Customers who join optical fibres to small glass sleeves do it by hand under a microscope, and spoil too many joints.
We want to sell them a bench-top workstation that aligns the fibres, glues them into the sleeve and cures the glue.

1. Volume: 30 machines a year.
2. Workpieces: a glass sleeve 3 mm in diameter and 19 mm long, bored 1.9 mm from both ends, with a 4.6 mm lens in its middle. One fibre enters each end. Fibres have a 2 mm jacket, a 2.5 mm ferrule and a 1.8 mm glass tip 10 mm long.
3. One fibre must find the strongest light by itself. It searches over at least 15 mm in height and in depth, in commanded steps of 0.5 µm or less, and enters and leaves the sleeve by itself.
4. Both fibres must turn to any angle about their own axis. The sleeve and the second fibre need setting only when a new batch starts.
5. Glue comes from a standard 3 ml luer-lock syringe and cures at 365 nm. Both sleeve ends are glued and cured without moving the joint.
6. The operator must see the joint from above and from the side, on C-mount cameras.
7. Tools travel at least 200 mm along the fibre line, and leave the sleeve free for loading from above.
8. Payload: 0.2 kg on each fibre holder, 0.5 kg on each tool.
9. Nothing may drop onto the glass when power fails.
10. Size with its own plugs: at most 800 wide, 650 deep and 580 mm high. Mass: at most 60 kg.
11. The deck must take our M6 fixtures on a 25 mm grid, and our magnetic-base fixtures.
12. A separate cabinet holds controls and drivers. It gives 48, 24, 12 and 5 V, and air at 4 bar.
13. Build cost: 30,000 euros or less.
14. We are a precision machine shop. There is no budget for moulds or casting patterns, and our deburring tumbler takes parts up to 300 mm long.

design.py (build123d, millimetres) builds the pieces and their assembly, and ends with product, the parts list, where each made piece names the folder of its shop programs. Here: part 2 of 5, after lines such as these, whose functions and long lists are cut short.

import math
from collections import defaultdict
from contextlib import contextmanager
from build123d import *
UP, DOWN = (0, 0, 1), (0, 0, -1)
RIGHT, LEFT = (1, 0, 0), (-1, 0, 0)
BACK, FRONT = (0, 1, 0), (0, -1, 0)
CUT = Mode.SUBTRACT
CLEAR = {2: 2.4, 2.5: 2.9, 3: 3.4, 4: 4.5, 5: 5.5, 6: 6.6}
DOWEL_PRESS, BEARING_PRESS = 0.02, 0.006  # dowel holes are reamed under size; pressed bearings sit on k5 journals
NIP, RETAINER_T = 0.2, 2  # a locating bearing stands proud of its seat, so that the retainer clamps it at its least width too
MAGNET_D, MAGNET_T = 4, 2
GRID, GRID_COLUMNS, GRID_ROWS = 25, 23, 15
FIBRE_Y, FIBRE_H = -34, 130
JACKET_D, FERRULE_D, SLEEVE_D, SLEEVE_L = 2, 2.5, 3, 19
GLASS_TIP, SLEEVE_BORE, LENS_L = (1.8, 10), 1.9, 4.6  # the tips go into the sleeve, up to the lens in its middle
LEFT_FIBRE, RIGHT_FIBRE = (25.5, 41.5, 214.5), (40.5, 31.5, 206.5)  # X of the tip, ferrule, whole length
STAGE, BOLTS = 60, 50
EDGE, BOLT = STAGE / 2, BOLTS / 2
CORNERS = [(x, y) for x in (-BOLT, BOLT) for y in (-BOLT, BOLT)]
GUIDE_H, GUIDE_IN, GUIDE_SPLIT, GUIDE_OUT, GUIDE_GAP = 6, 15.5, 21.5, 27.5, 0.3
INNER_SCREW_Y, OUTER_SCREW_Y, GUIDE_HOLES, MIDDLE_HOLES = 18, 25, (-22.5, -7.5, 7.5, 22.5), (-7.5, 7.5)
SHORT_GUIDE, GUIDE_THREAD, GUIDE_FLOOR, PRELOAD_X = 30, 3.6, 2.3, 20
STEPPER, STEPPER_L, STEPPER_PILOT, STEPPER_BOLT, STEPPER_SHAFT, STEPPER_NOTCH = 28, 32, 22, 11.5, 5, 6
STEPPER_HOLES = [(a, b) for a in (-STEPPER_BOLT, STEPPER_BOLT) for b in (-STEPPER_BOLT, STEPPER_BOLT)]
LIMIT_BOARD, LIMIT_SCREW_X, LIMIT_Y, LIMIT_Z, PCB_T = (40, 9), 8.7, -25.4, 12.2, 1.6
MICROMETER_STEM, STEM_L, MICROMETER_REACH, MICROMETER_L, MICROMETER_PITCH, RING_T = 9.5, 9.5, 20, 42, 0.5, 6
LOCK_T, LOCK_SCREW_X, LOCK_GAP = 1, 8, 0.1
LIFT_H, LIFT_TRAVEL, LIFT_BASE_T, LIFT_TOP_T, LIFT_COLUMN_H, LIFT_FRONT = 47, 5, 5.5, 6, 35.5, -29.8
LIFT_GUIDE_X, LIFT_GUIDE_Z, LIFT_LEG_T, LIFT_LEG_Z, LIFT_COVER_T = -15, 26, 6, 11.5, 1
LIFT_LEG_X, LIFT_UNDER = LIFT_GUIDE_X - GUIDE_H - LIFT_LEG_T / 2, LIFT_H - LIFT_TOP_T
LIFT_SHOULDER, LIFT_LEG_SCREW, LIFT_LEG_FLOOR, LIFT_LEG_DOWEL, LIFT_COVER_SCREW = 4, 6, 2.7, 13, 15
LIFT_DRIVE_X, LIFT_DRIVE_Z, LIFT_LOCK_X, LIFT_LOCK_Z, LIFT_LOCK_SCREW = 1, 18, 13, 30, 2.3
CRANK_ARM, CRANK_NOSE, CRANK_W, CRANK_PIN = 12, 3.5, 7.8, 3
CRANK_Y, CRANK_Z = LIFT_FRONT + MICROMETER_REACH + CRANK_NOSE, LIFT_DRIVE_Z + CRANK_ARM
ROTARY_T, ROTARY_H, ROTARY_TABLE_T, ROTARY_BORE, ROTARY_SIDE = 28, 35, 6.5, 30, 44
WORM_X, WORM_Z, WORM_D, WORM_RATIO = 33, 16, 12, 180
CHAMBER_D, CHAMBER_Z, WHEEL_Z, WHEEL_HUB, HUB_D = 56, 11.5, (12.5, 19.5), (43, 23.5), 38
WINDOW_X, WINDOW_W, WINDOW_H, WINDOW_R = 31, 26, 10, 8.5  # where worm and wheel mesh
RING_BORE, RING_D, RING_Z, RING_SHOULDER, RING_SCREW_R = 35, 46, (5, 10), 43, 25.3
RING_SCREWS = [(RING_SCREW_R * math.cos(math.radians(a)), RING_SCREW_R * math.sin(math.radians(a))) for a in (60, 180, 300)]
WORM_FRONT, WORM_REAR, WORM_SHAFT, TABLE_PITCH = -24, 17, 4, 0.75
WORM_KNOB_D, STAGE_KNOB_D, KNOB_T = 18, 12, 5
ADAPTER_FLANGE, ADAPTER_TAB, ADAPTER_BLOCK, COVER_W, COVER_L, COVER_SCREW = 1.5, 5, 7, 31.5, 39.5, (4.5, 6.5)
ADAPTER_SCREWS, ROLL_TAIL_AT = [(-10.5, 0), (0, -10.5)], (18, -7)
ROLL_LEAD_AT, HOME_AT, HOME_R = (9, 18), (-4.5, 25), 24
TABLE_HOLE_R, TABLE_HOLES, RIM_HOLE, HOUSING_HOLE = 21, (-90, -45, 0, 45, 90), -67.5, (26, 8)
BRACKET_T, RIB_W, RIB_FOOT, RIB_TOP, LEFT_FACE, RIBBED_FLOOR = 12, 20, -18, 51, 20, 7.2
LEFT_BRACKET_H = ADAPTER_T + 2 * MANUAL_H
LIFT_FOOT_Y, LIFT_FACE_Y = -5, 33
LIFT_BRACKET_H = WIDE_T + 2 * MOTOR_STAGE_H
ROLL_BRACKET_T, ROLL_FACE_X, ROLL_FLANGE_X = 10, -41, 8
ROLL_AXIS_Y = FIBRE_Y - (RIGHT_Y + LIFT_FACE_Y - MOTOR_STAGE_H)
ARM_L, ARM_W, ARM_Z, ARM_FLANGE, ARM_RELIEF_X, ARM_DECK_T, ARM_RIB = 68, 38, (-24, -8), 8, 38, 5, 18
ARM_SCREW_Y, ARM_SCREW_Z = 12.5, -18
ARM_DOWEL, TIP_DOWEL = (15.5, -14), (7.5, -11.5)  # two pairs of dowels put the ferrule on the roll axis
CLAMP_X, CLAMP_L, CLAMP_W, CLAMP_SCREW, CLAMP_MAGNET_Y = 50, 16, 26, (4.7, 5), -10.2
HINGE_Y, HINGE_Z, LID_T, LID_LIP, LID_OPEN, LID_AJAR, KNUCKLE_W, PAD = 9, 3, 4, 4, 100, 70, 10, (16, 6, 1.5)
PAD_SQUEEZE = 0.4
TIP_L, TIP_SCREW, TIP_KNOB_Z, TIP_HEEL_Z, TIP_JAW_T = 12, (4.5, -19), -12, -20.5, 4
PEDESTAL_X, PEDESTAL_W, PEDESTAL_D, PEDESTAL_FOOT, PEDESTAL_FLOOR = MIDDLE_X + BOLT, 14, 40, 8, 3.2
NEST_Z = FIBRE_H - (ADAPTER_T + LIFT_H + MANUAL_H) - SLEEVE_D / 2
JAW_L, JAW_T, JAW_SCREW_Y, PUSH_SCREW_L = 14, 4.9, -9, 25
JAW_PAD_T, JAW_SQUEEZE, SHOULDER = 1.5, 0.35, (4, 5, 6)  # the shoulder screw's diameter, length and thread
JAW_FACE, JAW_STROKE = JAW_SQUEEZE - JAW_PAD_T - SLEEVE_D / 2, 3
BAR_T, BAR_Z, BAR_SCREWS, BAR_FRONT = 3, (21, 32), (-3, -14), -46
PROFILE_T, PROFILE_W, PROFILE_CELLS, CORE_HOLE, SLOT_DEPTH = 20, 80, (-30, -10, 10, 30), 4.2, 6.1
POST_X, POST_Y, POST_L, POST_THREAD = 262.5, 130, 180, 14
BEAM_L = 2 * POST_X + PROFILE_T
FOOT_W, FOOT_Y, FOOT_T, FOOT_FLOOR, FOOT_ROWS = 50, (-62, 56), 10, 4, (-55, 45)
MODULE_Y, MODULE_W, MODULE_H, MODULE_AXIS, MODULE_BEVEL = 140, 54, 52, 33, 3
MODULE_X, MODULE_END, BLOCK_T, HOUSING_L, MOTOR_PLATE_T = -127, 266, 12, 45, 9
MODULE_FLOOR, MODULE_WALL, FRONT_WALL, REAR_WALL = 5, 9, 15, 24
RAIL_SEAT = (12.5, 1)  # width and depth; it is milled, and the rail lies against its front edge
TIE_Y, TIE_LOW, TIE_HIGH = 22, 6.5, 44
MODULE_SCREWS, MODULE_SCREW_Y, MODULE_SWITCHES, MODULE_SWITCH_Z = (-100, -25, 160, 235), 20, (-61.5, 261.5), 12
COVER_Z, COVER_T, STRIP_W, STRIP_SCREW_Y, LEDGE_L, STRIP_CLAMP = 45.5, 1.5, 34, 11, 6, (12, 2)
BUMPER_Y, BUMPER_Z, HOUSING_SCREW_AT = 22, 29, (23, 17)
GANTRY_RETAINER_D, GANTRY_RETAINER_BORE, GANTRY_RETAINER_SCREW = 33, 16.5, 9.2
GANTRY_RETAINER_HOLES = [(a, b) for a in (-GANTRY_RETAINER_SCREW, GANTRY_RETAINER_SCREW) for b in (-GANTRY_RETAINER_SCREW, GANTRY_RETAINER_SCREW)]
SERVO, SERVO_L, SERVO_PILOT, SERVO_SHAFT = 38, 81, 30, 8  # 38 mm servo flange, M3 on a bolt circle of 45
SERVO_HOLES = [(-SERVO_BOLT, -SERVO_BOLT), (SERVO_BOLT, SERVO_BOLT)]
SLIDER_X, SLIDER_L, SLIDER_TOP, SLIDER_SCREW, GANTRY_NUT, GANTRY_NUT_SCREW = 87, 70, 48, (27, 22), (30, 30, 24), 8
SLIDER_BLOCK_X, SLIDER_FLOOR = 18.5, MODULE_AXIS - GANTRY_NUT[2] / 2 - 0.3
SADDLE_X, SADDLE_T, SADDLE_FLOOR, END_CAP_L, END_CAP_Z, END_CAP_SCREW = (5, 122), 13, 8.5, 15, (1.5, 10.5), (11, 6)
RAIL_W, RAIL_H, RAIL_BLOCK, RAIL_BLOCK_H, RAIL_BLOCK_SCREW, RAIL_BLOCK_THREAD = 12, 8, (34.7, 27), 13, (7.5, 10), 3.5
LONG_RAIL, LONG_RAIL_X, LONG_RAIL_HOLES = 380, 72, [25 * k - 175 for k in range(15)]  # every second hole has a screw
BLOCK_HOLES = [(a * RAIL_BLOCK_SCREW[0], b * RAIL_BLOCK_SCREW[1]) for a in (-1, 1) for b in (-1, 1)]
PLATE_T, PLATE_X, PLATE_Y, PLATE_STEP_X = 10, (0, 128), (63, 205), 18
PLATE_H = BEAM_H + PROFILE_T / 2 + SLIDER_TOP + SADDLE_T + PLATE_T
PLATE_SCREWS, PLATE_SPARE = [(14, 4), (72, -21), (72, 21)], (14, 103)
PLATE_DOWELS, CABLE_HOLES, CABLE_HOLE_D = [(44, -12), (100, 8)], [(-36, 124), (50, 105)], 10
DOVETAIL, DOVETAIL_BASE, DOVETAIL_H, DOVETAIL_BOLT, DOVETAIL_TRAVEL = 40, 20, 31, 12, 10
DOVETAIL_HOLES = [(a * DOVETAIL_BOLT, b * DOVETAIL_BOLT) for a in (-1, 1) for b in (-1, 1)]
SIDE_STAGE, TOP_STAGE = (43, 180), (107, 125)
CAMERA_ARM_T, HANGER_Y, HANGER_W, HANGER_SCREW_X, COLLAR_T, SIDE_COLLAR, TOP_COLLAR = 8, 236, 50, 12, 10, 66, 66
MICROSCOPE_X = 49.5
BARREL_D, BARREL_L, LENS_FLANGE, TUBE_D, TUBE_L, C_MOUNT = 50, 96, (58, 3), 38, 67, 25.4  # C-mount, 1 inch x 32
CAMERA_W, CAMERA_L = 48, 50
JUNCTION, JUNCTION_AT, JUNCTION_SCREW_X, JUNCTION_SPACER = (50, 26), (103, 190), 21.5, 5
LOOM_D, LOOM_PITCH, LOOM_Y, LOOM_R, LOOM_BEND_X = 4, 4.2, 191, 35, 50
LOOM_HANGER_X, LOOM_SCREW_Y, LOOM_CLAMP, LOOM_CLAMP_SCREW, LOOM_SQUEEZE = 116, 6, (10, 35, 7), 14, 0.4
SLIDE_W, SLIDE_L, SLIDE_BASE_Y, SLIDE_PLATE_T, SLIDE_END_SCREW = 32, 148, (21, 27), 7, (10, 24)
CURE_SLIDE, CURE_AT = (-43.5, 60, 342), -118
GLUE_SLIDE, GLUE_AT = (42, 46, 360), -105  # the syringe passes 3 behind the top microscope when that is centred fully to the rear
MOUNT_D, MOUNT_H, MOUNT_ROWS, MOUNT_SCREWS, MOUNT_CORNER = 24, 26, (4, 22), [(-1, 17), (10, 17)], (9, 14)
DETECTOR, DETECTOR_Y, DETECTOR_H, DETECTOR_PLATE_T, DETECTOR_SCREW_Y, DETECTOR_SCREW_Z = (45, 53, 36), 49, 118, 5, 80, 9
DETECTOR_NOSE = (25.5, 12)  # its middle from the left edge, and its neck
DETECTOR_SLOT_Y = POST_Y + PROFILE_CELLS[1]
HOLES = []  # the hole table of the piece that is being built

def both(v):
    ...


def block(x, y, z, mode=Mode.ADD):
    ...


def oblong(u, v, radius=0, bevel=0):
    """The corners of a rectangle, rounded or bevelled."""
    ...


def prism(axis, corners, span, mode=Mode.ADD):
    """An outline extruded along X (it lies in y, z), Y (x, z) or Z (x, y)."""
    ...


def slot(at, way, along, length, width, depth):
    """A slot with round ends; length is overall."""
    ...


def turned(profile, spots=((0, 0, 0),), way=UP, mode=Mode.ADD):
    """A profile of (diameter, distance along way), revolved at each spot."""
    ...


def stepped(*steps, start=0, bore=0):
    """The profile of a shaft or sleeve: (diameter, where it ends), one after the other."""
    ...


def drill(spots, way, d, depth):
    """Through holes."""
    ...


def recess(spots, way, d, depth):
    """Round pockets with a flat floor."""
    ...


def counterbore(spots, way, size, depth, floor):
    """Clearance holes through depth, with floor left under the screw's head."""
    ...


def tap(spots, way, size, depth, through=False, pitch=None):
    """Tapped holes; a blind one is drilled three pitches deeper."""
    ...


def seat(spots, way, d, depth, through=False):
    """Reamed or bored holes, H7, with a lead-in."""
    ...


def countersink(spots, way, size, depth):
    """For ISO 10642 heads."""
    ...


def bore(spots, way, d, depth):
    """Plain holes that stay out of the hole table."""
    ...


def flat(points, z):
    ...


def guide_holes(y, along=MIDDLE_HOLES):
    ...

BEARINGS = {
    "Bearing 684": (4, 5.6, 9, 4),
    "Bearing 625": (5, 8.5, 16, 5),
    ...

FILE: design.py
def make_micrometer_spindle():
    with BuildPart() as part:
        turned([(0, -MICROMETER_L), (8, -MICROMETER_L), (9, 1 - MICROMETER_L), (9, 4 - MICROMETER_L), (13, 5 - MICROMETER_L), (13, -23), (12, -23), (12, -22), (13, -22), (13, -14), (11, -10), (10.1, -10),
                (10.1, -29), (5, -29), (5, MICROMETER_REACH), (0, MICROMETER_REACH)])
    return part.part


def make_thumb_screw(length):
    """M3, knurled head."""
    with BuildPart() as part:
        turned([(0, -length), (2.3, -length), (3, 0.35 - length), (3, 0), (6, 0), (6, 1.5), (9, 1.5), (9, 5), (8, 5.5), (0, 5.5)])
    return part.part


# ---------------------------------------------------------------- lift stage

def make_lift_base():
    riser = GUIDE_SPLIT - 1
    with BuildPart() as part:
        block(EDGE, EDGE, (0, LIFT_BASE_T))
        block((LIFT_GUIDE_X, 20), riser, (0, LIFT_COLUMN_H))
        block((LIFT_GUIDE_X, 20), (LIFT_FRONT, 0), (0, LIFT_COLUMN_H))
        side = [(riser, 0), (riser, LIFT_BASE_T), (GUIDE_IN, LIFT_BASE_T, 3.1), (GUIDE_IN, LIFT_COLUMN_H)]
        prism("X", side + [(-y, *rest) for y, *rest in reversed(side)], (LIFT_GUIDE_X - LIFT_SHOULDER, LIFT_GUIDE_X))  # both inner rails bear on this tongue
        prism("Z", oblong((LIFT_DRIVE_X - 4, LIFT_DRIVE_X + 4), (-18, EDGE), 3.2), (11, LIFT_H), CUT)  # the crank's slot
        counterbore(flat(CORNERS, LIFT_BASE_T), DOWN, 4, LIFT_BASE_T, 2.8)
        tap([(LIFT_GUIDE_X, y, LIFT_GUIDE_Z + z) for z, y in guide_holes(INNER_SCREW_Y)], RIGHT, 2, 5.5)
        seat([(LIFT_DRIVE_X, LIFT_FRONT, LIFT_DRIVE_Z)], BACK, MICROMETER_STEM, STEM_L + 0.5)
        recess([(LIFT_DRIVE_X, LIFT_FRONT + STEM_L + 0.5, LIFT_DRIVE_Z)], BACK, 6, 6)
        tap([(LIFT_LOCK_X, LIFT_FRONT, LIFT_LOCK_Z)], BACK, 3, 6)
        recess([(20, LIFT_FRONT + RING_T / 2, LIFT_DRIVE_Z)], LEFT, CLEAR[3], 8)
        tap([(12, LIFT_FRONT + RING_T / 2, LIFT_DRIVE_Z)], LEFT, 3, 7, through=True)
        seat([(20, CRANK_Y, CRANK_Z)], LEFT, CRANK_PIN - DOWEL_PRESS, 20 - LIFT_GUIDE_X, through=True)
        recess([(LIFT_GUIDE_X - LIFT_SHOULDER, CRANK_Y, CRANK_Z)], RIGHT, CRANK_PIN + 1, LIFT_SHOULDER)
    return part.part


def lift_preload_holes(y):
    """Set screws in the leg's rear lip press one outer rail onto its rollers"""
    return [(LIFT_GUIDE_X - (GUIDE_H + GUIDE_GAP) / 2, y, LIFT_GUIDE_Z + z) for z in MIDDLE_HOLES]


def lift_leg_holes(y, z):
    return [(LIFT_LEG_X, side, z) for side in both(y)]


def make_lift_leg():
    """Carries the outer rails between two lips, and the table on its upper end."""
    back, face, lip = LIFT_LEG_X - LIFT_LEG_T / 2, LIFT_GUIDE_X - GUIDE_H, LIFT_GUIDE_X - 0.5
    with BuildPart() as part:
        block((back, lip), EDGE, (LIFT_LEG_Z, LIFT_UNDER))
        block((face, lip), GUIDE_OUT, (0, LIFT_H), CUT)
        counterbore([(back, y, LIFT_GUIDE_Z + z) for z, y in guide_holes(OUTER_SCREW_Y)], RIGHT, 3, LIFT_LEG_T, GUIDE_FLOOR)
        tap(lift_preload_holes(EDGE), FRONT, 2, EDGE - GUIDE_OUT, through=True)
        tap(lift_leg_holes(LIFT_LEG_SCREW, LIFT_UNDER), DOWN, 3, 6.5)
        seat(lift_leg_holes(LIFT_LEG_DOWEL, LIFT_UNDER), DOWN, 3 - DOWEL_PRESS, 5.5)
    return part.part


def make_lift_table():
    pad, edge_z = CRANK_Y + CRANK_ARM, LIFT_H - LIFT_TOP_T / 2
    with BuildPart() as part:
        block(EDGE, EDGE, (LIFT_UNDER, LIFT_H))
        block((LIFT_DRIVE_X - 3, LIFT_DRIVE_X + 3), (pad - 2.3, pad + 3), (CRANK_Z + CRANK_NOSE, LIFT_UNDER))  # the crank lifts this post
        drill([(LIFT_GUIDE_X - GUIDE_H / 2, y, LIFT_H) for y in both((GUIDE_IN + GUIDE_SPLIT) / 2)], DOWN, 10, LIFT_TOP_T)  # room for the inner rails when it is down
        tap(flat(CORNERS, LIFT_H), DOWN, 4, LIFT_TOP_T, through=True)
        counterbore(lift_leg_holes(LIFT_LEG_SCREW, LIFT_H), DOWN, 3, LIFT_TOP_T, LIFT_LEG_FLOOR)
        seat(lift_leg_holes(LIFT_LEG_DOWEL, LIFT_H), DOWN, 3.02, LIFT_TOP_T, through=True)
        tap([(LIFT_LOCK_X + x, -EDGE, edge_z) for x in both(LIFT_LOCK_SCREW)], BACK, 2, 5)
        tap([(EDGE, y, edge_z) for y in both(LIFT_COVER_SCREW)], LEFT, 2, 5)
    return part.part


def make_lift_cover():
    """Hangs from the table's right edge."""
    with BuildPart() as part:
        prism("Z", oblong(EDGE, (LIFT_LEG_Z, LIFT_H - 0.1), 1), (0, LIFT_COVER_T))
        drill([(y, LIFT_H - LIFT_TOP_T / 2, LIFT_COVER_T) for y in both(LIFT_COVER_SCREW)], DOWN, CLEAR[2], LIFT_COVER_T)
    return part.part


def make_lift_crank():
    """Turns the micrometer's push upward; the origin is its pivot"""
    a, w = CRANK_ARM, 1.75
    with BuildPart() as part:
        prism("X", [(-w, w), (-w, -a), (w, -a), (w, -w), (a, -w), (a, w)], CRANK_W / 2)
        turned(stepped((7, CRANK_W)), [(-CRANK_W / 2, 0, 0)], RIGHT)
        turned(stepped((2 * CRANK_NOSE, CRANK_W)), [(-CRANK_W / 2, a, 0), (-CRANK_W / 2, 0, -a)], RIGHT)
        seat([(CRANK_W / 2, 0, 0)], LEFT, CRANK_PIN + 0.04, CRANK_W, through=True)
    return part.part


def make_lift_lock_plate():
    with BuildPart() as part:
        prism("Z", oblong(4.7, (LIFT_LOCK_Z - LIFT_TRAVEL - 3.5, LIFT_H - 0.1), 1.5), (0, LOCK_T))
        slot((0, LIFT_LOCK_Z, LOCK_T), DOWN, BACK, 2 * LIFT_TRAVEL + 3.1, 3.2, LOCK_T)
        drill([(x, LIFT_H - LIFT_TOP_T / 2, LOCK_T) for x in both(LIFT_LOCK_SCREW)], DOWN, CLEAR[2], LOCK_T)
    return part.part


# ---------------------------------------------------------------- rotary stages

def make_rotary_housing():
    mouth = RING_Z[0] + NIP
    with BuildPart() as part:
        block((-EDGE, ROTARY_SIDE), EDGE, (0, ROTARY_T))
        recess([(0, 0, ROTARY_T)], DOWN, CHAMBER_D, ROTARY_T - CHAMBER_Z)
        prism("Z", oblong((0, WINDOW_X), WINDOW_W / 2, WINDOW_R), (CHAMBER_Z, CHAMBER_Z + WINDOW_H), CUT)  # opens the chamber into the worm's bore with blunt edges
        recess([(0, 0, 0)], UP, CHAMBER_D + 0.4, mouth)
        seat([(0, 0, mouth)], UP, RING_D, RING_Z[1] - mouth)
        recess([(0, 0, RING_Z[1])], UP, RING_SHOULDER, CHAMBER_Z - RING_Z[1] + 0.5)
        tap(flat(RING_SCREWS, mouth), UP, 2, CHAMBER_Z - mouth, through=True)
        tap(flat(CORNERS, 0), UP, 4, 7.5)
        seat([(WORM_X, EDGE, WORM_Z)], FRONT, 16, EDGE - WORM_REAR)
        recess([(WORM_X, WORM_REAR, WORM_Z)], FRONT, 13.5, WORM_REAR - WORM_FRONT)
        seat([(WORM_X, WORM_FRONT, WORM_Z)], FRONT, 9, 4)
        drill([(WORM_X, WORM_FRONT - 4, WORM_Z)], FRONT, 7, EDGE + WORM_FRONT - 4)
        tap([(WORM_X + x, EDGE, WORM_Z + z) for x, z in ADAPTER_SCREWS], FRONT, 2.5, 5.5)
        tap([(HOME_AT[0], EDGE, HOME_AT[1])], FRONT, 4, 3, through=True, pitch=0.5)
        tap([(-EDGE, y, z) for y in both(20) for z in (8, 22)], RIGHT, 3, 4)
        tap([(ROTARY_SIDE, *HOUSING_HOLE)], LEFT, 3, 3)
    return part.part


def rotary_table_profile():
    under, c = ROTARY_H - ROTARY_TABLE_T, 0.5
    return [(ROTARY_BORE + 2 * c, 0.5), (RING_BORE - 1.5, 0.5), (RING_BORE, 1.25), (RING_BORE, WHEEL_HUB[1]), (HUB_D, WHEEL_HUB[1]), (HUB_D, under), (STAGE, under), (STAGE, ROTARY_H - c), (STAGE - 2 * c, ROTARY_H),
            (ROTARY_BORE + 2 * c, ROTARY_H), (ROTARY_BORE, ROTARY_H - c), (ROTARY_BORE, 0.5 + c)]


def make_rotary_table():
    """Table and hollow spindle in one; its end is threaded M35 x 0.75. The arm goes on its -X side."""
    polar = lambda r, angle, z: (r * math.cos(math.radians(angle)), r * math.sin(math.radians(angle)), z)
    with BuildPart() as part:
        turned(rotary_table_profile())
        tap([(ARM_SCREW_Z, y, ROTARY_H) for y in both(ARM_SCREW_Y)] + [polar(TABLE_HOLE_R, a, ROTARY_H) for a in TABLE_HOLES], DOWN, 3, ROTARY_TABLE_T, through=True)
        seat([(ARM_DOWEL[1], y, ROTARY_H) for y in both(ARM_DOWEL[0])], DOWN, 3 - DOWEL_PRESS, ROTARY_TABLE_T, through=True)
        tap([polar(EDGE, RIM_HOLE, ROTARY_H - ROTARY_TABLE_T / 2)], polar(-1, RIM_HOLE, 0), 3, 4)
        recess([(side * HOME_AT[0], side * HOME_R, ROTARY_H - ROTARY_TABLE_T) for side in both(1)], UP, MAGNET_D + 0.1, MAGNET_T)  # one pocket for each hand of stage
    return part.part


def make_ring_retainer():
    """Clamps the table bearing's outer ring"""
    with BuildPart() as part:
        turned(stepped((CHAMBER_D, RETAINER_T), bore=RING_SHOULDER))
        drill(flat(RING_SCREWS, RETAINER_T), DOWN, CLEAR[2], RETAINER_T)
    return part.part


def make_worm_wheel():
    """Drawn to its pitch circle; the locknut clamps it and a set screw keeps it from turning"""
    with BuildPart() as part:
        turned(stepped((39, WHEEL_Z[0]), (2 * WORM_X - WORM_D - 0.2, WHEEL_Z[1]), WHEEL_HUB, start=RING_Z[1], bore=RING_BORE))
        bore([(0, -WHEEL_HUB[0] / 2, WHEEL_HUB[1] - 2)], BACK, 2.5, 5)
    return part.part


def make_worm():
    """Drawn to its pitch circle"""
    with BuildPart() as part:
        turned(stepped((WORM_SHAFT, WORM_FRONT - 4), (WORM_SHAFT + BEARING_PRESS, WORM_FRONT), (5.4, -9), (WORM_D, 9), (7, WORM_REAR), (5 + BEARING_PRESS, WORM_REAR + 5.5), (3, WORM_REAR + 11.5),
                       start=-EDGE - KNOB_T - 0.5), way=BACK)
    return part.part


def make_motor_adapter():
    """The origin is on the worm's axis, at the housing's rear face."""
    lead_x, lead_z, spigot = ROLL_LEAD_AT[0] - WORM_X, ROLL_LEAD_AT[1] - WORM_Z, EDGE - WORM_REAR - BEARINGS["Bearing 625"][3]
    with BuildPart() as part:
        prism("Y", oblong(COVER_W / 2, COVER_W / 2, bevel=3), (0, ADAPTER_FLANGE))
        prism("Y", oblong((lead_x - 6, 0), (lead_z - 6, lead_z + 6), 2), (0, ADAPTER_TAB))
        prism("Y", oblong(STEPPER / 2, STEPPER / 2, bevel=2), (0, ADAPTER_BLOCK))
        turned(stepped((15.94, spigot)), way=FRONT)  # centres the motor and holds the worm's bearing
        seat([(0, ADAPTER_BLOCK, 0)], FRONT, STEPPER_PILOT, 1.8)
        drill([(0, ADAPTER_BLOCK, 0)], FRONT, 13.6, ADAPTER_BLOCK + spigot)
        counterbore([(x, ADAPTER_BLOCK, z) for x, z in ADAPTER_SCREWS], FRONT, 2.5, ADAPTER_BLOCK, 2.6)
        tap([(a, ADAPTER_BLOCK, b) for a, b in STEPPER_HOLES], FRONT, 2.5, ADAPTER_BLOCK, through=True)
        tap([(lead_x, ADAPTER_TAB, lead_z)], FRONT, 6, ADAPTER_TAB, through=True)
        tap([(STEPPER / 2, COVER_SCREW[0], z) for z in both(COVER_SCREW[1])], LEFT, 2, 4)
        drill([(4.3, 3.2, STEPPER / 2)], DOWN, 2.4, 11.5)  # the key reaches the coupling here
    return part.part


def make_motor_cover():
    half, lead_z = STEPPER / 2, ROLL_LEAD_AT[1] - WORM_Z
    with BuildPart() as part:
        prism("Y", oblong(COVER_W / 2, COVER_W / 2, bevel=3), (ADAPTER_FLANGE, ADAPTER_FLANGE + COVER_L))
        prism("Y", oblong((-half - 0.4, half), half + 0.3, bevel=2), (0, ADAPTER_FLANGE + COVER_L - 1.5), CUT)
        block((-COVER_W, 0), (0, ADAPTER_TAB + 0.4), (lead_z - 6.4, lead_z + 6.4), CUT)
        drill([(COVER_W / 2, COVER_SCREW[0], z) for z in both(COVER_SCREW[1])], LEFT, CLEAR[2], 2)
        drill([(-COVER_W / 2, *ROLL_TAIL_AT)], RIGHT, 4, 2)  # the motor's tail
    return part.part


# ---------------------------------------------------------------- brackets, arms, clamps

def make_ribbed_bracket():
    axis, back = FIBRE_H - LEFT_BRACKET_H, LEFT_FACE - BRACKET_T
    top = axis + EDGE
    with BuildPart() as part:
        prism("Z", [(3 - EDGE, -EDGE), (LEFT_FACE, -EDGE), (LEFT_FACE, EDGE), (3 - EDGE, EDGE), (-EDGE, EDGE - 3), (-EDGE, 3 - EDGE)], (0, BRACKET_T))
        prism("X", [(-EDGE, 0), (EDGE, 0), (EDGE, top - 2), (EDGE - 2, top), (2 - EDGE, top), (-EDGE, top - 2)], (back, LEFT_FACE))
        prism("Y", [(RIB_FOOT - 3, 0), (RIB_FOOT - 3, BRACKET_T), (RIB_FOOT, BRACKET_T, 3.2), (back, RIB_TOP, 3.2), (back, RIB_TOP + 3), (LEFT_FACE, RIB_TOP + 3), (LEFT_FACE, 0)], RIB_W / 2)
        prism("Y", [(back - 4, 0), (back - 4, BRACKET_T), (back, BRACKET_T, 3.1), (back, BRACKET_T + 4), (LEFT_FACE, BRACKET_T + 4), (LEFT_FACE, 0)], EDGE)  # round inside corners
        recess([(back, 0, axis)], RIGHT, ROTARY_BORE, BRACKET_T)
        counterbore([(back, y, axis + z) for y, z in CORNERS], RIGHT, 4, BRACKET_T, 6)
        counterbore([(x, y, BRACKET_T) for x in (-BOLT, 0) for y in both(BOLT)], DOWN, 4, BRACKET_T, RIBBED_FLOOR)
    return part.part


def make_lift_bracket():
    """Carries the vertical stage."""
    axis = FIBRE_H - LIFT_BRACKET_H
    with BuildPart() as part:
        block(EDGE, (LIFT_FOOT_Y, LIFT_FACE_Y + BRACKET_T), (0, BRACKET_T))
        block(EDGE, (LIFT_FACE_Y, LIFT_FACE_Y + BRACKET_T), (0, axis + EDGE))
        counterbore([(x, y, BRACKET_T) for x in both(BOLT) for y in (0, BOLT)], DOWN, 4, BRACKET_T, 6)
        tap([(x, LIFT_FACE_Y, axis + z) for x, z in CORNERS], BACK, 4, 7)
    return part.part


def make_roll_bracket():
    """The origin is the middle of the vertical stage's table."""
    web = ROLL_FACE_X + ROLL_BRACKET_T
    with BuildPart() as part:
        block((ROLL_FACE_X, ROLL_FLANGE_X), (-ROLL_BRACKET_T, 0), EDGE)
        block((ROLL_FACE_X, web), (ROLL_AXIS_Y - EDGE, 0), EDGE)
        recess([(web, ROLL_AXIS_Y, 0)], LEFT, ROTARY_BORE, ROLL_BRACKET_T)
        counterbore([(web, ROLL_AXIS_Y + y, z) for y, z in CORNERS], LEFT, 4, ROLL_BRACKET_T, 5.8)
        counterbore([(x, -ROLL_BRACKET_T, z) for x in (-BOLT, 0) for z in both(BOLT)], BACK, 4, ROLL_BRACKET_T, 5.8)
    return part.part


def make_fibre_arm():
    low, top = ARM_Z
    with BuildPart() as part:
        block((0, ARM_L), ARM_W / 2, ARM_Z)
        for side in both(1):
            prism("Y", oblong((ARM_FLANGE, ARM_RELIEF_X), (2 * low, top - ARM_DECK_T), 2.1), (side * ARM_RIB / 2, side * ARM_W / 2), CUT)  # round corners
            tap([(x, side * ARM_W / 2, ARM_SCREW_Z) for x in (42, 50)], (0, -side, 0), 2.5, 4, through=True)
        drill([(0, y, ARM_SCREW_Z) for y in both(ARM_SCREW_Y)], RIGHT, CLEAR[3], ARM_FLANGE)
        seat([(0, y, ARM_DOWEL[1]) for y in both(ARM_DOWEL[0])], RIGHT, 3.02, 6)
        seat([(ARM_L, y, TIP_DOWEL[1]) for y in both(TIP_DOWEL[0])], LEFT, 3 - DOWEL_PRESS, 5.5)
        drill([(ARM_L, y, ARM_SCREW_Z) for y in both(ARM_SCREW_Y)], LEFT, 6.2, ARM_L - ARM_RELIEF_X)  # the driver's way
        tap([(ARM_L, y, TIP_SCREW[1]) for y in both(TIP_SCREW[0])], LEFT, 3, 7)
        tap([(CLAMP_X + x, y, top) for x in both(CLAMP_SCREW[0]) for y in both(CLAMP_SCREW[1])], DOWN, 2, 5.5)
    return part.part


def make_fibre_clamp():
    vee = JACKET_D / 2 * math.sqrt(2)
    with BuildPart() as part:
        block(CLAMP_L / 2, CLAMP_W / 2, (ARM_Z[1], 0))
        block(CLAMP_L / 2, (-CLAMP_W / 2, -7.4), (0, HINGE_Z - LID_T / 2))
        for side in both(1):
            block((side * KNUCKLE_W / 2, side * CLAMP_L / 2), (HINGE_Y - 3, HINGE_Y + 3), (0, HINGE_Z + 2.5))
        prism("X", [(-vee, 0), (0, -vee), (vee, 0)], CLAMP_L / 2, CUT)
        HOLES.append(dict(kind="vee", at=(-CLAMP_L / 2, 0, 0), to=(CLAMP_L / 2, 0, 0), way=DOWN, d=2 * vee, depth=vee))
        counterbore([(x, -CLAMP_SCREW[1], 0) for x in both(CLAMP_SCREW[0])], DOWN, 2, -ARM_Z[1], 5.5)
        recess([(0, CLAMP_MAGNET_Y, HINGE_Z - LID_T / 2)], DOWN, MAGNET_D + 0.1, MAGNET_T)
        seat([(CLAMP_L / 2, HINGE_Y, HINGE_Z)], LEFT, 2 - DOWEL_PRESS, CLAMP_L, through=True)
    return part.part


def make_clamp_lid():
    """The origin is its pivot; the tab overhangs the clamp for a fingertip, and the tail lands on the clamp when it is open."""
    t, turn, tab = LID_T / 2, math.radians(LID_OPEN), HINGE_Y + CLAMP_W / 2 + LID_LIP
    tail = (HINGE_Z + t * math.cos(turn)) / math.sin(turn)
    with BuildPart() as part:
        prism("X", [(-6, -t), (0.8, -t), (2, -0.5), (tail, t), (-6, t)], KNUCKLE_W / 2 - 0.05)
        prism("Z", [(-CLAMP_L / 2, -5), (-CLAMP_L / 2, -15, 2), (-4, -17.5), (-4, -tab, 3), (4, -tab, 3), (4, -17.5), (CLAMP_L / 2, -15, 2), (CLAMP_L / 2, -5)], t)
        block(CLAMP_L, (-HINGE_Y - PAD[1] / 2 - 0.1, -HINGE_Y + PAD[1] / 2 + 0.1), (-t, PAD[2] - PAD_SQUEEZE - t), CUT)
        seat([(KNUCKLE_W / 2 - 0.05, 0, 0)], LEFT, 2.04, KNUCKLE_W - 0.1, through=True)
    return part.part


def make_clamp_pad():
    with BuildPart() as part:
        block(PAD[0] / 2, PAD[1] / 2, (0, PAD[2]))
    return part.part


def make_tip_block():
    r, (low, top) = FERRULE_D / 2, ARM_Z
    with BuildPart() as part:
        prism("X", [(-ARM_W / 2, low), (ARM_W / 2, low), (ARM_W / 2, top), (12, top), (6, 1.5), (r, 1.5), (r, -r), (-1, -r), (-1, -3), (-6, top), (-ARM_W / 2, top)], TIP_L / 2)
        drill([(TIP_L / 2, y, TIP_SCREW[1]) for y in both(TIP_SCREW[0])], LEFT, CLEAR[3], TIP_L)
        seat([(TIP_L / 2, y, TIP_DOWEL[1]) for y in both(TIP_DOWEL[0])], LEFT, 3.02, TIP_L, through=True)
        tap([(0, -ARM_W / 2, z) for z in (TIP_KNOB_Z, TIP_HEEL_Z)], BACK, 3, 7)
    return part.part


def make_tip_jaw():
    """Rocks on its heel, where a shoulder screw keeps it upright: the thumb screw draws its tip onto the ferrule."""
    r, (low, top), face = FERRULE_D / 2, ARM_Z, -ARM_W / 2
    with BuildPart() as part:
        prism("X", [(face, low), (face, low + 3), (face - 0.5, low + 5), (face - 0.5, top + 0.5, 1.6), (-9, top + 0.5), (-3, -1), (-r, -1), (-r, 1.5), (-5, 1.5), (-11, top + 4.5), (face - TIP_JAW_T, top + 4.5, 3),
                    (face - TIP_JAW_T, low)], TIP_L / 2)
        drill([(0, face - TIP_JAW_T, TIP_KNOB_Z)], BACK, CLEAR[3], TIP_JAW_T - 0.5)
        drill([(0, face - TIP_JAW_T, TIP_HEEL_Z)], BACK, SHOULDER[0] + 0.2, TIP_JAW_T)
    return part.part


def make_pedestal():
    with BuildPart() as part:
        prism("Z", oblong(PEDESTAL_W / 2, EDGE, bevel=2), (0, PEDESTAL_FOOT))
        block(PEDESTAL_W / 2, PEDESTAL_D / 2, (0, NEST_Z))
        block(PEDESTAL_W / 2, (SLEEVE_D / 2, 12), (0, NEST_Z + SLEEVE_D))  # the fixed jaw
        counterbore([(0, y, PEDESTAL_FOOT) for y in both(BOLT)], DOWN, 4, PEDESTAL_FOOT, PEDESTAL_FLOOR)
        tap([(0, JAW_SCREW_Y, NEST_Z)], DOWN, 3, SHOULDER[2] + 1)
        tap([(-PEDESTAL_W / 2, y, sum(BAR_Z) / 2) for y in BAR_SCREWS], RIGHT, 3, PEDESTAL_W, through=True)
    return part.part


def make_sleeve_jaw():
    """Slides under the head of a shoulder screw; the slot's end meets that screw, so a hand can't crush the glass."""
    with BuildPart() as part:
        prism("X", [(JAW_FACE, 0), (JAW_FACE, SLEEVE_D), (JAW_FACE - 1.5, JAW_T), (-SLEEVE_D / 2 - JAW_L, JAW_T), (-SLEEVE_D / 2 - JAW_L, 0)], PEDESTAL_W / 2)
        slot((0, JAW_SCREW_Y + JAW_STROKE / 2, JAW_T), DOWN, BACK, SHOULDER[0] + JAW_STROKE, SHOULDER[0] + 0.1, JAW_T)
    return part.part


def make_jaw_pad():
    """Squeezed by a quarter at the end of the jaw's stroke"""
    with BuildPart() as part:
        block(PEDESTAL_W / 2, SLEEVE_D / 2 - 0.1, (0, JAW_PAD_T))
    return part.part


def make_shoulder_screw():
    d, length, threaded = SHOULDER
    with BuildPart() as part:
        turned(stepped((3, 0), (d, length), (7, length + 2.5), start=-threaded))
        hexagon_socket(length + 2.5, 2, 1.5)
    return part.part


def make_clamp_bracket():
    """A fork round the pedestal, so that the push screw's force goes straight back."""
    inner, outer, rear = PEDESTAL_W / 2 + 0.02, PEDESTAL_W / 2 + BAR_T, BAR_FRONT + 13
    nose = [(-outer, rear), (-outer, BAR_FRONT), (6, BAR_FRONT), (outer, rear - 3), (outer, rear)]
    with BuildPart() as part:
        prism("Z", nose, (BAR_Z[0], NEST_Z + 6.5))
        block(outer, (BAR_FRONT, rear - 6), (NEST_Z - 2.5, NEST_Z + 6.5), CUT)
        prism("Z", [(-outer, 4), (-outer, rear - 1), (outer, rear - 1), (outer, 4), (inner, 4), (inner, rear, 5.1), (-inner, rear, 5.1), (-inner, 4)], BAR_Z)
        for side in both(1):
            countersink([(side * outer, y, sum(BAR_Z) / 2) for y in BAR_SCREWS], (-side, 0, 0), 3, BAR_T)
        tap([(0, rear - 6, NEST_Z + JAW_T / 2)], BACK, 3, 6, through=True)
    return part.part


def fibre(tip_x, ferrule, length):
    """A pigtail; its glass tip ends at z = 0. The tail, which runs on to the light source or the detector, is cut short"""
    with BuildPart() as part:
        turned(stepped(GLASS_TIP, (FERRULE_D, ferrule), (JACKET_D, length)))
    return part.part


def make_left_fibre():
    return fibre(*LEFT_FIBRE)


def make_right_fibre():
    return fibre(*RIGHT_FIBRE)


def make_sleeve():
    with BuildPart() as part:
        turned(stepped((SLEEVE_D, SLEEVE_L)))
        bore([(0, 0, 0)], UP, SLEEVE_BORE, (SLEEVE_L - LENS_L) / 2)
        bore([(0, 0, SLEEVE_L)], DOWN, SLEEVE_BORE, (SLEEVE_L - LENS_L) / 2)
    return part.part

# ---------------------------------------------------------------- gantry frame

def profile_section():
    """Outline and hollows of the 20 x 80 profile, the long side first."""
    a, b = PROFILE_W / 2, PROFILE_T / 2
    tee = [(-3.1, 0), (-3.1, 1.8), (-5.5, 1.8), (-5.5, 3.4), (-2.8, SLOT_DEPTH), (2.8, SLOT_DEPTH), (5.5, 3.4), (5.5, 1.8), (3.1, 1.8), (3.1, 0)]
    half = [(1 - a, -b)] + [(c + u, v - b) for c in PROFILE_CELLS for u, v in tee] + [(a - 1, -b), (a, 1 - b)] + [(a - v, u) for u, v in tee] + [(a, b - 1)]
    void = [(2.7, -8.2), (2.7, -6.2), (6.1, -2.8), (6.1, 2.8), (2.7, 6.2), (2.7, 8.2)]
    voids = [[(c + 10 + u, v) for u, v in void + [(-u, -v) for u, v in void]] for c in PROFILE_CELLS[:-1]]
    return half + [(-u, -v) for u, v in half], voids


def make_post():
    rim, voids = profile_section()
    with BuildPart() as part:
        prism("Z", [(v, u) for u, v in rim], (0, POST_L))
        for void in voids:
            prism("Z", [(v, u) for u, v in void], (0, POST_L), CUT)
        bore([(0, y, 0) for y in PROFILE_CELLS], UP, CORE_HOLE, POST_L)
        bore([(0, y, 0) for y in PROFILE_CELLS], UP, 5, POST_THREAD)
        bore([(0, y, POST_L) for y in PROFILE_CELLS], DOWN, 5, POST_THREAD)
    return part.part


def make_beam():
    rim, voids = profile_section()
    with BuildPart() as part:
        prism("X", rim, BEAM_L / 2)
        for void in voids:
            prism("X", void, BEAM_L / 2, CUT)
        bore([(-BEAM_L / 2, y, 0) for y in PROFILE_CELLS], RIGHT, CORE_HOLE, BEAM_L)
        counterbore([(x, y, PROFILE_T / 2) for x in both(POST_X) for y in PROFILE_CELLS], DOWN, 5, PROFILE_T, PROFILE_T - SLOT_DEPTH)
    return part.part


def make_post_foot():
    with BuildPart() as part:
        prism("Z", oblong(FOOT_W / 2, FOOT_Y, bevel=4), (0, FOOT_T))
        counterbore([(x, y, FOOT_T) for x in both(GRID / 2) for y in FOOT_ROWS], DOWN, 6, FOOT_T, FOOT_FLOOR)
        counterbore([(0, y, 0) for y in PROFILE_CELLS], UP, 5, FOOT_T, 4.5)
    return part.part


def make_t_nut():
    """For slot 6; z = 0 is the profile's face."""
    side = [(2.9, -0.8), (2.9, -1.8), (5, -1.8), (5, -3.6), (3.2, -5.4)]
    with BuildPart() as part:
        prism("X", side + [(-y, z) for y, z in reversed(side)], 5)
        bore([(0, 0, 0)], DOWN, 5, 6)
    return part.part


def make_detector_plate():
    """Holds the detector on the right post"""
    with BuildPart() as part:
        prism("X", oblong((DETECTOR_SCREW_Y - 8, DETECTOR_SLOT_Y + 8), (-16, 22), bevel=2), (0, DETECTOR_PLATE_T))
        drill([(DETECTOR_PLATE_T, DETECTOR_SLOT_Y, z) for z in both(DETECTOR_SCREW_Z)], LEFT, CLEAR[5], DETECTOR_PLATE_T)
        drill([(DETECTOR_PLATE_T, DETECTOR_SCREW_Y, z) for z in both(DETECTOR_SCREW_Z)], LEFT, CLEAR[4], DETECTOR_PLATE_T)
    return part.part


def make_detector():
    """The origin is the middle of its front left edge."""
    (w, d, h), (middle, neck) = DETECTOR, DETECTOR_NOSE
    with BuildPart() as part:
        prism("Y", oblong((0, w), h / 2, bevel=1), (0, d))
        turned([(0, -neck), (32, -neck), (32, 0), (39, 0), (39, 7), (31, 7), (31, 3), (14, 3), (14, 4.5), (8, 4.5), (8, 1), (0, 1)], [(middle, -neck, 0)], FRONT)
        bore([(middle + 11 * math.cos(math.radians(a)), -neck - 3, 11 * math.sin(math.radians(a))) for a in range(30, 390, 60)], BACK, 2, 2)
        bore([(x, 0, z) for x in (4.5, w - 4.5) for z in both(h / 2 - 4.5)], BACK, 4.5, 1.5)
        bore([(0, DETECTOR_SCREW_Y - DETECTOR_Y, z) for z in both(DETECTOR_SCREW_Z)], RIGHT, 4, 8)
        bore([(0, y, 5) for y in (13, 22)], RIGHT, 3, 3)
    return part.part


# ---------------------------------------------------------------- gantry module

def module_section():
    w, wall, floor = MODULE_W / 2, MODULE_W / 2 - MODULE_WALL, MODULE_FLOOR + RAIL_SEAT[1]
    return [(-w, 0), (w, 0), (w, REAR_WALL), (w - 5, REAR_WALL), (w - 5, FRONT_WALL), (wall, FRONT_WALL), (wall, floor), (-wall, floor), (-wall, FRONT_WALL), (-w, FRONT_WALL),
            (-w, 12), (1 - w, 12), (1 - w, 10.5), (-w, 10.5), (-w, 3.5), (1 - w, 3.5), (1 - w, 2), (-w, 2)]


def housing_section():
    w, b = MODULE_W / 2, MODULE_BEVEL
    return [(-w, 0), (w, 0), (w, MODULE_H - b), (w - b, MODULE_H), (b - w, MODULE_H), (-w, MODULE_H - b)]


def ties(x, z):
    return [(x, y, z) for y in both(TIE_Y)]


def make_module_base():
    """Its screws stand on both sides of the rail, clear of the cover strip, so that the module comes off whole."""
    (width, depth), top = RAIL_SEAT, MODULE_FLOOR + RAIL_SEAT[1]
    middle = (width - RAIL_W) / 2
    with BuildPart() as part:
        prism("X", module_section(), (MODULE_X, MODULE_END))
        block((MODULE_X, MODULE_END), (middle - width / 2, middle + width / 2), (MODULE_FLOOR, top), CUT)
        HOLES.append(dict(kind="groove", at=(MODULE_X, middle, top), to=(MODULE_END, middle, top), way=DOWN, d=width, depth=depth))
        for y, wall in ((-MODULE_SCREW_Y, FRONT_WALL), (MODULE_SCREW_Y, REAR_WALL)):
            counterbore([(x, y, wall) for x in MODULE_SCREWS], DOWN, 5, wall, MODULE_FLOOR)
        tap([(LONG_RAIL_X + x, 0, MODULE_FLOOR) for x in LONG_RAIL_HOLES[::2]], DOWN, 3, MODULE_FLOOR, through=True)
        tap([(x, MODULE_W / 2, MODULE_SWITCH_Z) for x in MODULE_SWITCHES], FRONT, 4, MODULE_WALL, through=True, pitch=0.5)
        tap(ties(MODULE_X, TIE_LOW), RIGHT, 4, 10)
        tap(ties(MODULE_END, TIE_LOW), LEFT, 4, 6.5)
    return part.part


def make_servo_plate():
    with BuildPart() as part:
        prism("X", housing_section(), (0, MOTOR_PLATE_T))
        seat([(0, 0, MODULE_AXIS)], RIGHT, SERVO_PILOT, MOTOR_PLATE_T, through=True)
        tap([(0, y, MODULE_AXIS + z) for y, z in SERVO_HOLES], RIGHT, 3, MOTOR_PLATE_T, through=True)
        counterbore(ties(0, TIE_LOW) + ties(0, TIE_HIGH), RIGHT, 4, MOTOR_PLATE_T, 4.8)
    return part.part


def make_coupling_housing():
    with BuildPart() as part:
        prism("X", housing_section(), (0, HOUSING_L))
        recess([(0, 0, MODULE_AXIS)], RIGHT, SERVO_PILOT, HOUSING_L - 4)
        recess([(HOUSING_L, 0, MODULE_AXIS)], LEFT, GANTRY_RETAINER_D + 1, 5)
        drill(ties(0, TIE_LOW) + ties(0, TIE_HIGH), RIGHT, CLEAR[4], HOUSING_L)
        tap([(HOUSING_SCREW_AT[0], -MODULE_W / 2, HOUSING_SCREW_AT[1])], BACK, 4, 7.5)
        drill([(x, MODULE_W / 2, MODULE_AXIS - 6.8) for x in (10, 27)], FRONT, 6.5, 17)  # the key reaches the coupling here
    return part.part


def make_bearing_block():
    with BuildPart() as part:
        prism("X", housing_section(), (0, BLOCK_T))
        block((BLOCK_T, BLOCK_T + LEDGE_L), 15, (20, COVER_Z))
        recess([(0, 0, MODULE_AXIS)], RIGHT, GANTRY_RETAINER_D + 1, NIP)
        seat([(NIP, 0, MODULE_AXIS)], RIGHT, 19, BLOCK_T - NIP)
        tap([(NIP, y, MODULE_AXIS + z) for y, z in GANTRY_RETAINER_HOLES], RIGHT, 2.5, 5)
        recess([(BLOCK_T + LEDGE_L, 0, MODULE_AXIS)], LEFT, 16.5, LEDGE_L)
        drill(ties(0, TIE_LOW), RIGHT, CLEAR[4], BLOCK_T)
        tap(ties(0, TIE_HIGH), RIGHT, 4, BLOCK_T, through=True)
        tap([(BLOCK_T + LEDGE_L / 2, y, COVER_Z) for y in both(STRIP_SCREW_Y)], DOWN, 3, 5.5)
    return part.part


def make_gantry_retainer():
    """Clamps the outer rings of the gantry's bearing pair"""
    with BuildPart() as part:
        turned(stepped((GANTRY_RETAINER_D, RETAINER_T), bore=GANTRY_RETAINER_BORE))
        drill(flat(GANTRY_RETAINER_HOLES, RETAINER_T), DOWN, CLEAR[2.5], RETAINER_T)
    return part.part


def make_end_block():
    with BuildPart() as part:
        prism("X", oblong(MODULE_W / 2, (0, COVER_Z), bevel=1), (0, BLOCK_T))
        seat([(0, 0, MODULE_AXIS)], RIGHT, 13, 6)
        recess([(6, 0, MODULE_AXIS)], RIGHT, 10, 2)
        counterbore(ties(BLOCK_T, TIE_LOW), LEFT, 4, BLOCK_T, 6.8)
        tap([(BLOCK_T / 2, y, COVER_Z) for y in both(STRIP_SCREW_Y)], DOWN, 3, 6)
    return part.part


def strip_holes():
    return [(x, y) for x in (MODULE_X + LEDGE_L / 2, MODULE_END + BLOCK_T / 2) for y in both(STRIP_SCREW_Y)]


def make_cover_strip():
    with BuildPart() as part:
        block((MODULE_X + 0.2, MODULE_END + BLOCK_T), STRIP_W / 2, (0, COVER_T))
        drill(flat(strip_holes(), COVER_T), DOWN, CLEAR[3], COVER_T)
    return part.part


def make_strip_clamp():
    length, t = STRIP_CLAMP
    with BuildPart() as part:
        prism("Z", oblong((BLOCK_T / 2 - length, BLOCK_T / 2), STRIP_W / 2 + 3, 1), (0, t))
        drill([(0, y, t) for y in both(STRIP_SCREW_Y)], DOWN, CLEAR[3], t)
    return part.part


def make_bumper():
    with BuildPart() as part:
        turned([(0, 0), (8, 0), (6.7, -4), (0, -4)])
    return part.part


def make_servo():
    """The origin is the middle of its flange; the shaft points to +X."""
    half = SERVO / 2
    slant = (math.cos(math.radians(45)), 0, math.sin(math.radians(45)))
    with BuildPart() as part:
        prism("X", oblong(half, half, bevel=4), (-SERVO_L, 0))
        for x in (-14, -42, -61):  # seams of flange, stator, end shield and encoder cap
            block((x - 0.3, x + 0.3), SERVO, SERVO, CUT)
            prism("X", oblong(half - 0.5, half - 0.5, bevel=4), (x - 0.3, x + 0.3))
        turned(stepped((SERVO_PILOT, 2.5)), way=RIGHT)
        turned(stepped((7, -5.5), start=-SERVO_L), [(0, y, z) for y, z in SERVO_HOLES], RIGHT, CUT)
        turned(stepped((6, 0), start=-5.5), [(0, y, z) for y, z in SERVO_HOLES], RIGHT)
        bore([(0, y, z) for y, z in SERVO_HOLES], LEFT, CLEAR[3], 6)
        turned(stepped((20.4, -8), (SERVO_SHAFT + 0.1, 2.5), start=-58), way=RIGHT, mode=CUT)
        bore([(-SERVO_L, 0, 0)], RIGHT, 12, 0.5)
        block((-80, -63), (-half - 4, -half), (-8, 12))  # encoder plug
        turned(stepped((9, 14), (7, 18)), [(-78, -half - 7, -3)], slant)
        prism("Y", [(-59, -13), (-45, -13), (-45, -5), (-40, 0), (-49, 9), (-53, 5), (-59, 5)], (-half - 12, -half))  # power plug
        turned(stepped((9, 5), (11, 11)), [(-45, -half - 6, 4)], slant)
    return part.part


def make_servo_rotor():
    with BuildPart() as part:
        turned(stepped((20, -8.05), (SERVO_SHAFT, 25), start=-57.95), way=RIGHT)
    return part.part


def make_gantry_ball_screw():
    nut = MODULE_X - BLOCK_T - 7
    with BuildPart() as part:
        turned(stepped((6, nut), (8, MODULE_X), (11, MODULE_X + 2), (12, MODULE_END - 1), (8, MODULE_END), (6 + BEARING_PRESS, MODULE_END + 6), start=nut - 19), way=RIGHT)
    return part.part


def make_gantry_ball_nut():
    """A block nut; its ball returns are left out"""
    length, w, h = GANTRY_NUT
    with BuildPart() as part:
        prism("X", oblong(w / 2, h / 2, bevel=1.5), length / 2)
        bore([(-length / 2, 0, 0)], RIGHT, 12.06, length)
        bore([(x, -w / 2, 0) for x in both(GANTRY_NUT_SCREW)], BACK, 4, 9)
    return part.part


def slider_block_holes():
    return [(c + x, y) for c in both(SLIDER_BLOCK_X) for x, y in BLOCK_HOLES]


def make_slider():
    """Rides on two rail blocks and carries the ball nut"""
    low, floor, w = MODULE_FLOOR + RAIL_BLOCK_H, SLIDER_FLOOR, GANTRY_NUT[1] / 2
    with BuildPart() as part:
        block(SLIDER_L / 2, MODULE_W / 2, (REAR_WALL + 1, SLIDER_TOP))
        block(SLIDER_L / 2, (-MODULE_W / 2, 21), (low, SLIDER_TOP))
        block(SLIDER_L, (-w, w + 0.5), (floor, SLIDER_TOP), CUT)  # the nut's channel
        block(SLIDER_L, STRIP_W / 2 + 0.7, (COVER_Z - 0.7, SLIDER_TOP), CUT)  # the cover strip runs through
        countersink(flat(slider_block_holes(), floor), DOWN, 3, floor - low)
        tap([(x, y, SLIDER_TOP) for x in both(SLIDER_SCREW[0]) for y in both(SLIDER_SCREW[1])], DOWN, 4, 13)
        counterbore([(x, -MODULE_W / 2, MODULE_AXIS) for x in both(GANTRY_NUT_SCREW)], BACK, 4, MODULE_W / 2 - w, 5)
    return part.part


def make_saddle():
    with BuildPart() as part:
        block(SADDLE_X, MODULE_W / 2, (0, SADDLE_T))
        counterbore([(SLIDER_X + x, y, SADDLE_T) for x in both(SLIDER_SCREW[0]) for y in both(SLIDER_SCREW[1])], DOWN, 4, SADDLE_T, SADDLE_FLOOR)
        tap(flat(PLATE_SCREWS, SADDLE_T), DOWN, 5, SADDLE_T, through=True)
        seat(flat(PLATE_DOWELS, SADDLE_T), DOWN, 4 - DOWEL_PRESS, SADDLE_T, through=True)
        tap([(SADDLE_X[0], y, END_CAP_SCREW[1]) for y in both(END_CAP_SCREW[0])], RIGHT, 3, 7)
    return part.part


def make_saddle_cap():
    """Its leg, behind the cover strip, meets a bumper if the gantry runs past its left switch"""
    (low, top), w, leg, foot = END_CAP_Z, MODULE_W / 2, STRIP_W / 2 + 1, REAR_WALL + 1 - SLIDER_TOP
    with BuildPart() as part:
        prism("X", [(-w, low), (leg, low, 3.1), (leg, foot), (w, foot), (w, top), (-w, top)], (-END_CAP_L, 0))
        counterbore([(-END_CAP_L, y, END_CAP_SCREW[1]) for y in both(END_CAP_SCREW[0])], RIGHT, 3, END_CAP_L, 10)
    return part.part


# ---------------------------------------------------------------- carriage and optics

def mount_outline():
    w = SLIDE_W / 2
    return [(MOUNT_CORNER[0] - w, MOUNT_D), (-w, MOUNT_D - MOUNT_CORNER[1]), (-w, 0), (w, 0), (w, MOUNT_D)]


def mount_holes(slide):
    return [(slide[0] + x, slide[1] + SLIDE_BASE_Y[1] + y) for x, y in MOUNT_SCREWS]


def make_carriage_plate():
    (left, right), (front, rear) = PLATE_X, PLATE_Y
    wing_x, wing_y = CURE_SLIDE[0], CURE_SLIDE[1] + SLIDE_BASE_Y[1]
    wing = [(wing_x + x, wing_y + y) for x, y in mount_outline()]
    step = GLUE_SLIDE[1] + SLIDE_BASE_Y[1]  # behind the dispenser's slide
    with BuildPart() as part:
        prism("Z", [(left, front, 10), (PLATE_STEP_X, front), (PLATE_STEP_X, step, 3.2), (right - 12, step, 5), (right, step + 30, 5), (right, rear, 5), (-14, rear, 5), *wing[:4],
                    (wing_x + SLIDE_W / 2, wing_y + MOUNT_D - 8), (left, 165, 3.5)], (-PLATE_T, 0))
        counterbore([(x, MODULE_Y + y, 0) for x, y in PLATE_SCREWS] + [(*PLATE_SPARE, 0)], DOWN, 5, PLATE_T, 4)
        seat([(x, MODULE_Y + y, 0) for x, y in PLATE_DOWELS], DOWN, 4.02, PLATE_T, through=True)
        tap(flat(mount_holes(CURE_SLIDE) + mount_holes(GLUE_SLIDE), 0), DOWN, 4, PLATE_T, through=True)
        tap([(JUNCTION_AT[0] + x, JUNCTION_AT[1], 0) for x in both(JUNCTION_SCREW_X)], DOWN, 3, PLATE_T, through=True)
        drill(flat(CABLE_HOLES, 0), DOWN, CABLE_HOLE_D, PLATE_T)
        counterbore([(LOOM_HANGER_X, LOOM_Y + y, 0) for y in both(LOOM_SCREW_Y)], DOWN, 3, PLATE_T, 6)
        counterbore([(x, y + side, -PLATE_T) for x, y in (SIDE_STAGE, TOP_STAGE) for side in both(DOVETAIL_BOLT)], UP, 4, PLATE_T, 5.5)
    return part.part


def dovetail(gap):
    return [(-8 - gap, DOVETAIL_BASE + 1), (-8 - gap, DOVETAIL_BASE), (-11 - gap, DOVETAIL_BASE - 5 - gap), (11 + gap, DOVETAIL_BASE - 5 - gap), (8 + gap, DOVETAIL_BASE), (8 + gap, DOVETAIL_BASE + 1)]


def make_dovetail_base():
    half = DOVETAIL / 2
    with BuildPart() as part:
        block(half, half, (0, DOVETAIL_BASE))
        prism("Y", dovetail(0.04), half, CUT)
        block(2.1, DOVETAIL_TRAVEL + 2, (DOVETAIL_BASE - 8, DOVETAIL_BASE), CUT)  # the rack's room ends the travel
        turned(stepped((6, 3), (18, 14)), [(half, 0, 11)], RIGHT)
        turned(stepped((5, 1.5)), [(0, -half, 11)], FRONT)
        bore([(0, y, 0) for y in both(DOVETAIL_BOLT)], UP, 4, 8)
    return part.part


def make_dovetail_slide():
    half = DOVETAIL / 2
    with BuildPart() as part:
        block(half, half, (DOVETAIL_BASE, DOVETAIL_H))
        prism("Y", dovetail(0), half)
        block(2, 2, (DOVETAIL_BASE - 7.5, DOVETAIL_BASE))
        bore(flat(DOVETAIL_HOLES, DOVETAIL_H), DOWN, 4, 8)
    return part.part


def make_camera_arm():
    rear = HANGER_Y - SIDE_STAGE[1]
    with BuildPart() as part:
        block(DOVETAIL / 2, (-DOVETAIL / 2, rear), (0, CAMERA_ARM_T))
        counterbore(flat(DOVETAIL_HOLES, CAMERA_ARM_T), DOWN, 4, CAMERA_ARM_T, 3.5)
        slot((0, 12, CAMERA_ARM_T), DOWN, BACK, 48, 6.5, CAMERA_ARM_T)
        tap([(x, rear, CAMERA_ARM_T / 2) for x in both(HANGER_SCREW_X)], FRONT, 4, 11.5)
    return part.part


def hanger_top():
    return PLATE_H + DOVETAIL_H + CAMERA_ARM_T / 2 - FIBRE_H


def make_camera_hanger():
    """The origin is on the side microscope's axis."""
    c, w, top = SIDE_COLLAR / 2, HANGER_W / 2, hanger_top() + 4.5
    side = [(c - 6, -c), (c, 6 - c), (c, c - 6), (w, c + 4, 8), (w, top, 3)]
    with BuildPart() as part:
        prism("Y", side + [(-p[0], *p[1:]) for p in reversed(side)], (0, COLLAR_T))
        seat([(0, COLLAR_T, 0)], FRONT, BARREL_D + 0.03, COLLAR_T, through=True)
        drill([(x, COLLAR_T, hanger_top()) for x in both(HANGER_SCREW_X)], FRONT, CLEAR[4], COLLAR_T)
        tap([(-c, COLLAR_T / 2, 0)], RIGHT, 4, c - BARREL_D / 2 + 0.3, through=True)
    return part.part


def make_arm_spacer():
    with BuildPart() as part:
        block(DOVETAIL / 2, DOVETAIL / 2, (0, CAMERA_ARM_T))
        drill(flat(DOVETAIL_HOLES, CAMERA_ARM_T), DOWN, CLEAR[4], CAMERA_ARM_T)
    return part.part


def make_microscope_arm():
    """The origin is on the top microscope's axis."""
    c, d = TOP_COLLAR / 2, DOVETAIL / 2
    x, y = TOP_STAGE[0] - MICROSCOPE_X, TOP_STAGE[1] - FIBRE_Y
    with BuildPart() as part:
        prism("Z", [(14 - c, -c), (c - 14, -c), (c, 14 - c), (c, 118, 20), (x + d, y - d + 5, 10), (x + d, y + d), (x - d, y + d), (12, 140, 20),  # the neck passes between the dispenser's slide and the upright lead
                    (12, c, 6.1), (14 - c, c), (-c, c - 14), (-c, 14 - c)], (0, COLLAR_T))
        seat([(0, 0, COLLAR_T)], DOWN, BARREL_D + 0.03, COLLAR_T, through=True)
        counterbore([(x + a, y + b, COLLAR_T) for a, b in DOVETAIL_HOLES], DOWN, 4, COLLAR_T, 5.5)
        tap([(0, -c, COLLAR_T / 2)], BACK, 4, c - BARREL_D / 2 + 0.3, through=True)
    return part.part


def make_microscope():
    """Its flange rests on z = 0; it looks toward -Z."""
    top = LENS_FLANGE[1] + TUBE_L
    with BuildPart() as part:
        turned([(0, -BARREL_L), (BARREL_D, -BARREL_L), (BARREL_D, 0), (LENS_FLANGE[0], 0), LENS_FLANGE, (TUBE_D, LENS_FLANGE[1]), (TUBE_D, top),
                (C_MOUNT, top), (C_MOUNT, top + 4), (0, top + 4)])
        bore([(0, 0, -BARREL_L)], UP, 20, 2)  # the front lens
        for angle, z in ((-112, 12), (-112, 30), (-150, 36), (-170, 24)):  # its set screws
            way = (-math.cos(math.radians(angle)), -math.sin(math.radians(angle)), 0)
            bore([(-way[0] * TUBE_D / 2, -way[1] * TUBE_D / 2, z)], way, 3, 1.5)
    return part.part


def make_camera():
    with BuildPart() as part:
        prism("Z", oblong(CAMERA_W / 2, CAMERA_W / 2, bevel=2), (0, CAMERA_L))
        bore([(0, 0, 0)], UP, C_MOUNT, 8)
    return part.part


def make_junction_board():
    """Stands on the carriage behind the slides"""
    with BuildPart() as part:
        block(JUNCTION[0] / 2, JUNCTION[1] / 2, (0, PCB_T))
        drill([(x, 0, PCB_T) for x in both(JUNCTION_SCREW_X)], DOWN, 3.2, PCB_T)
    return part.part
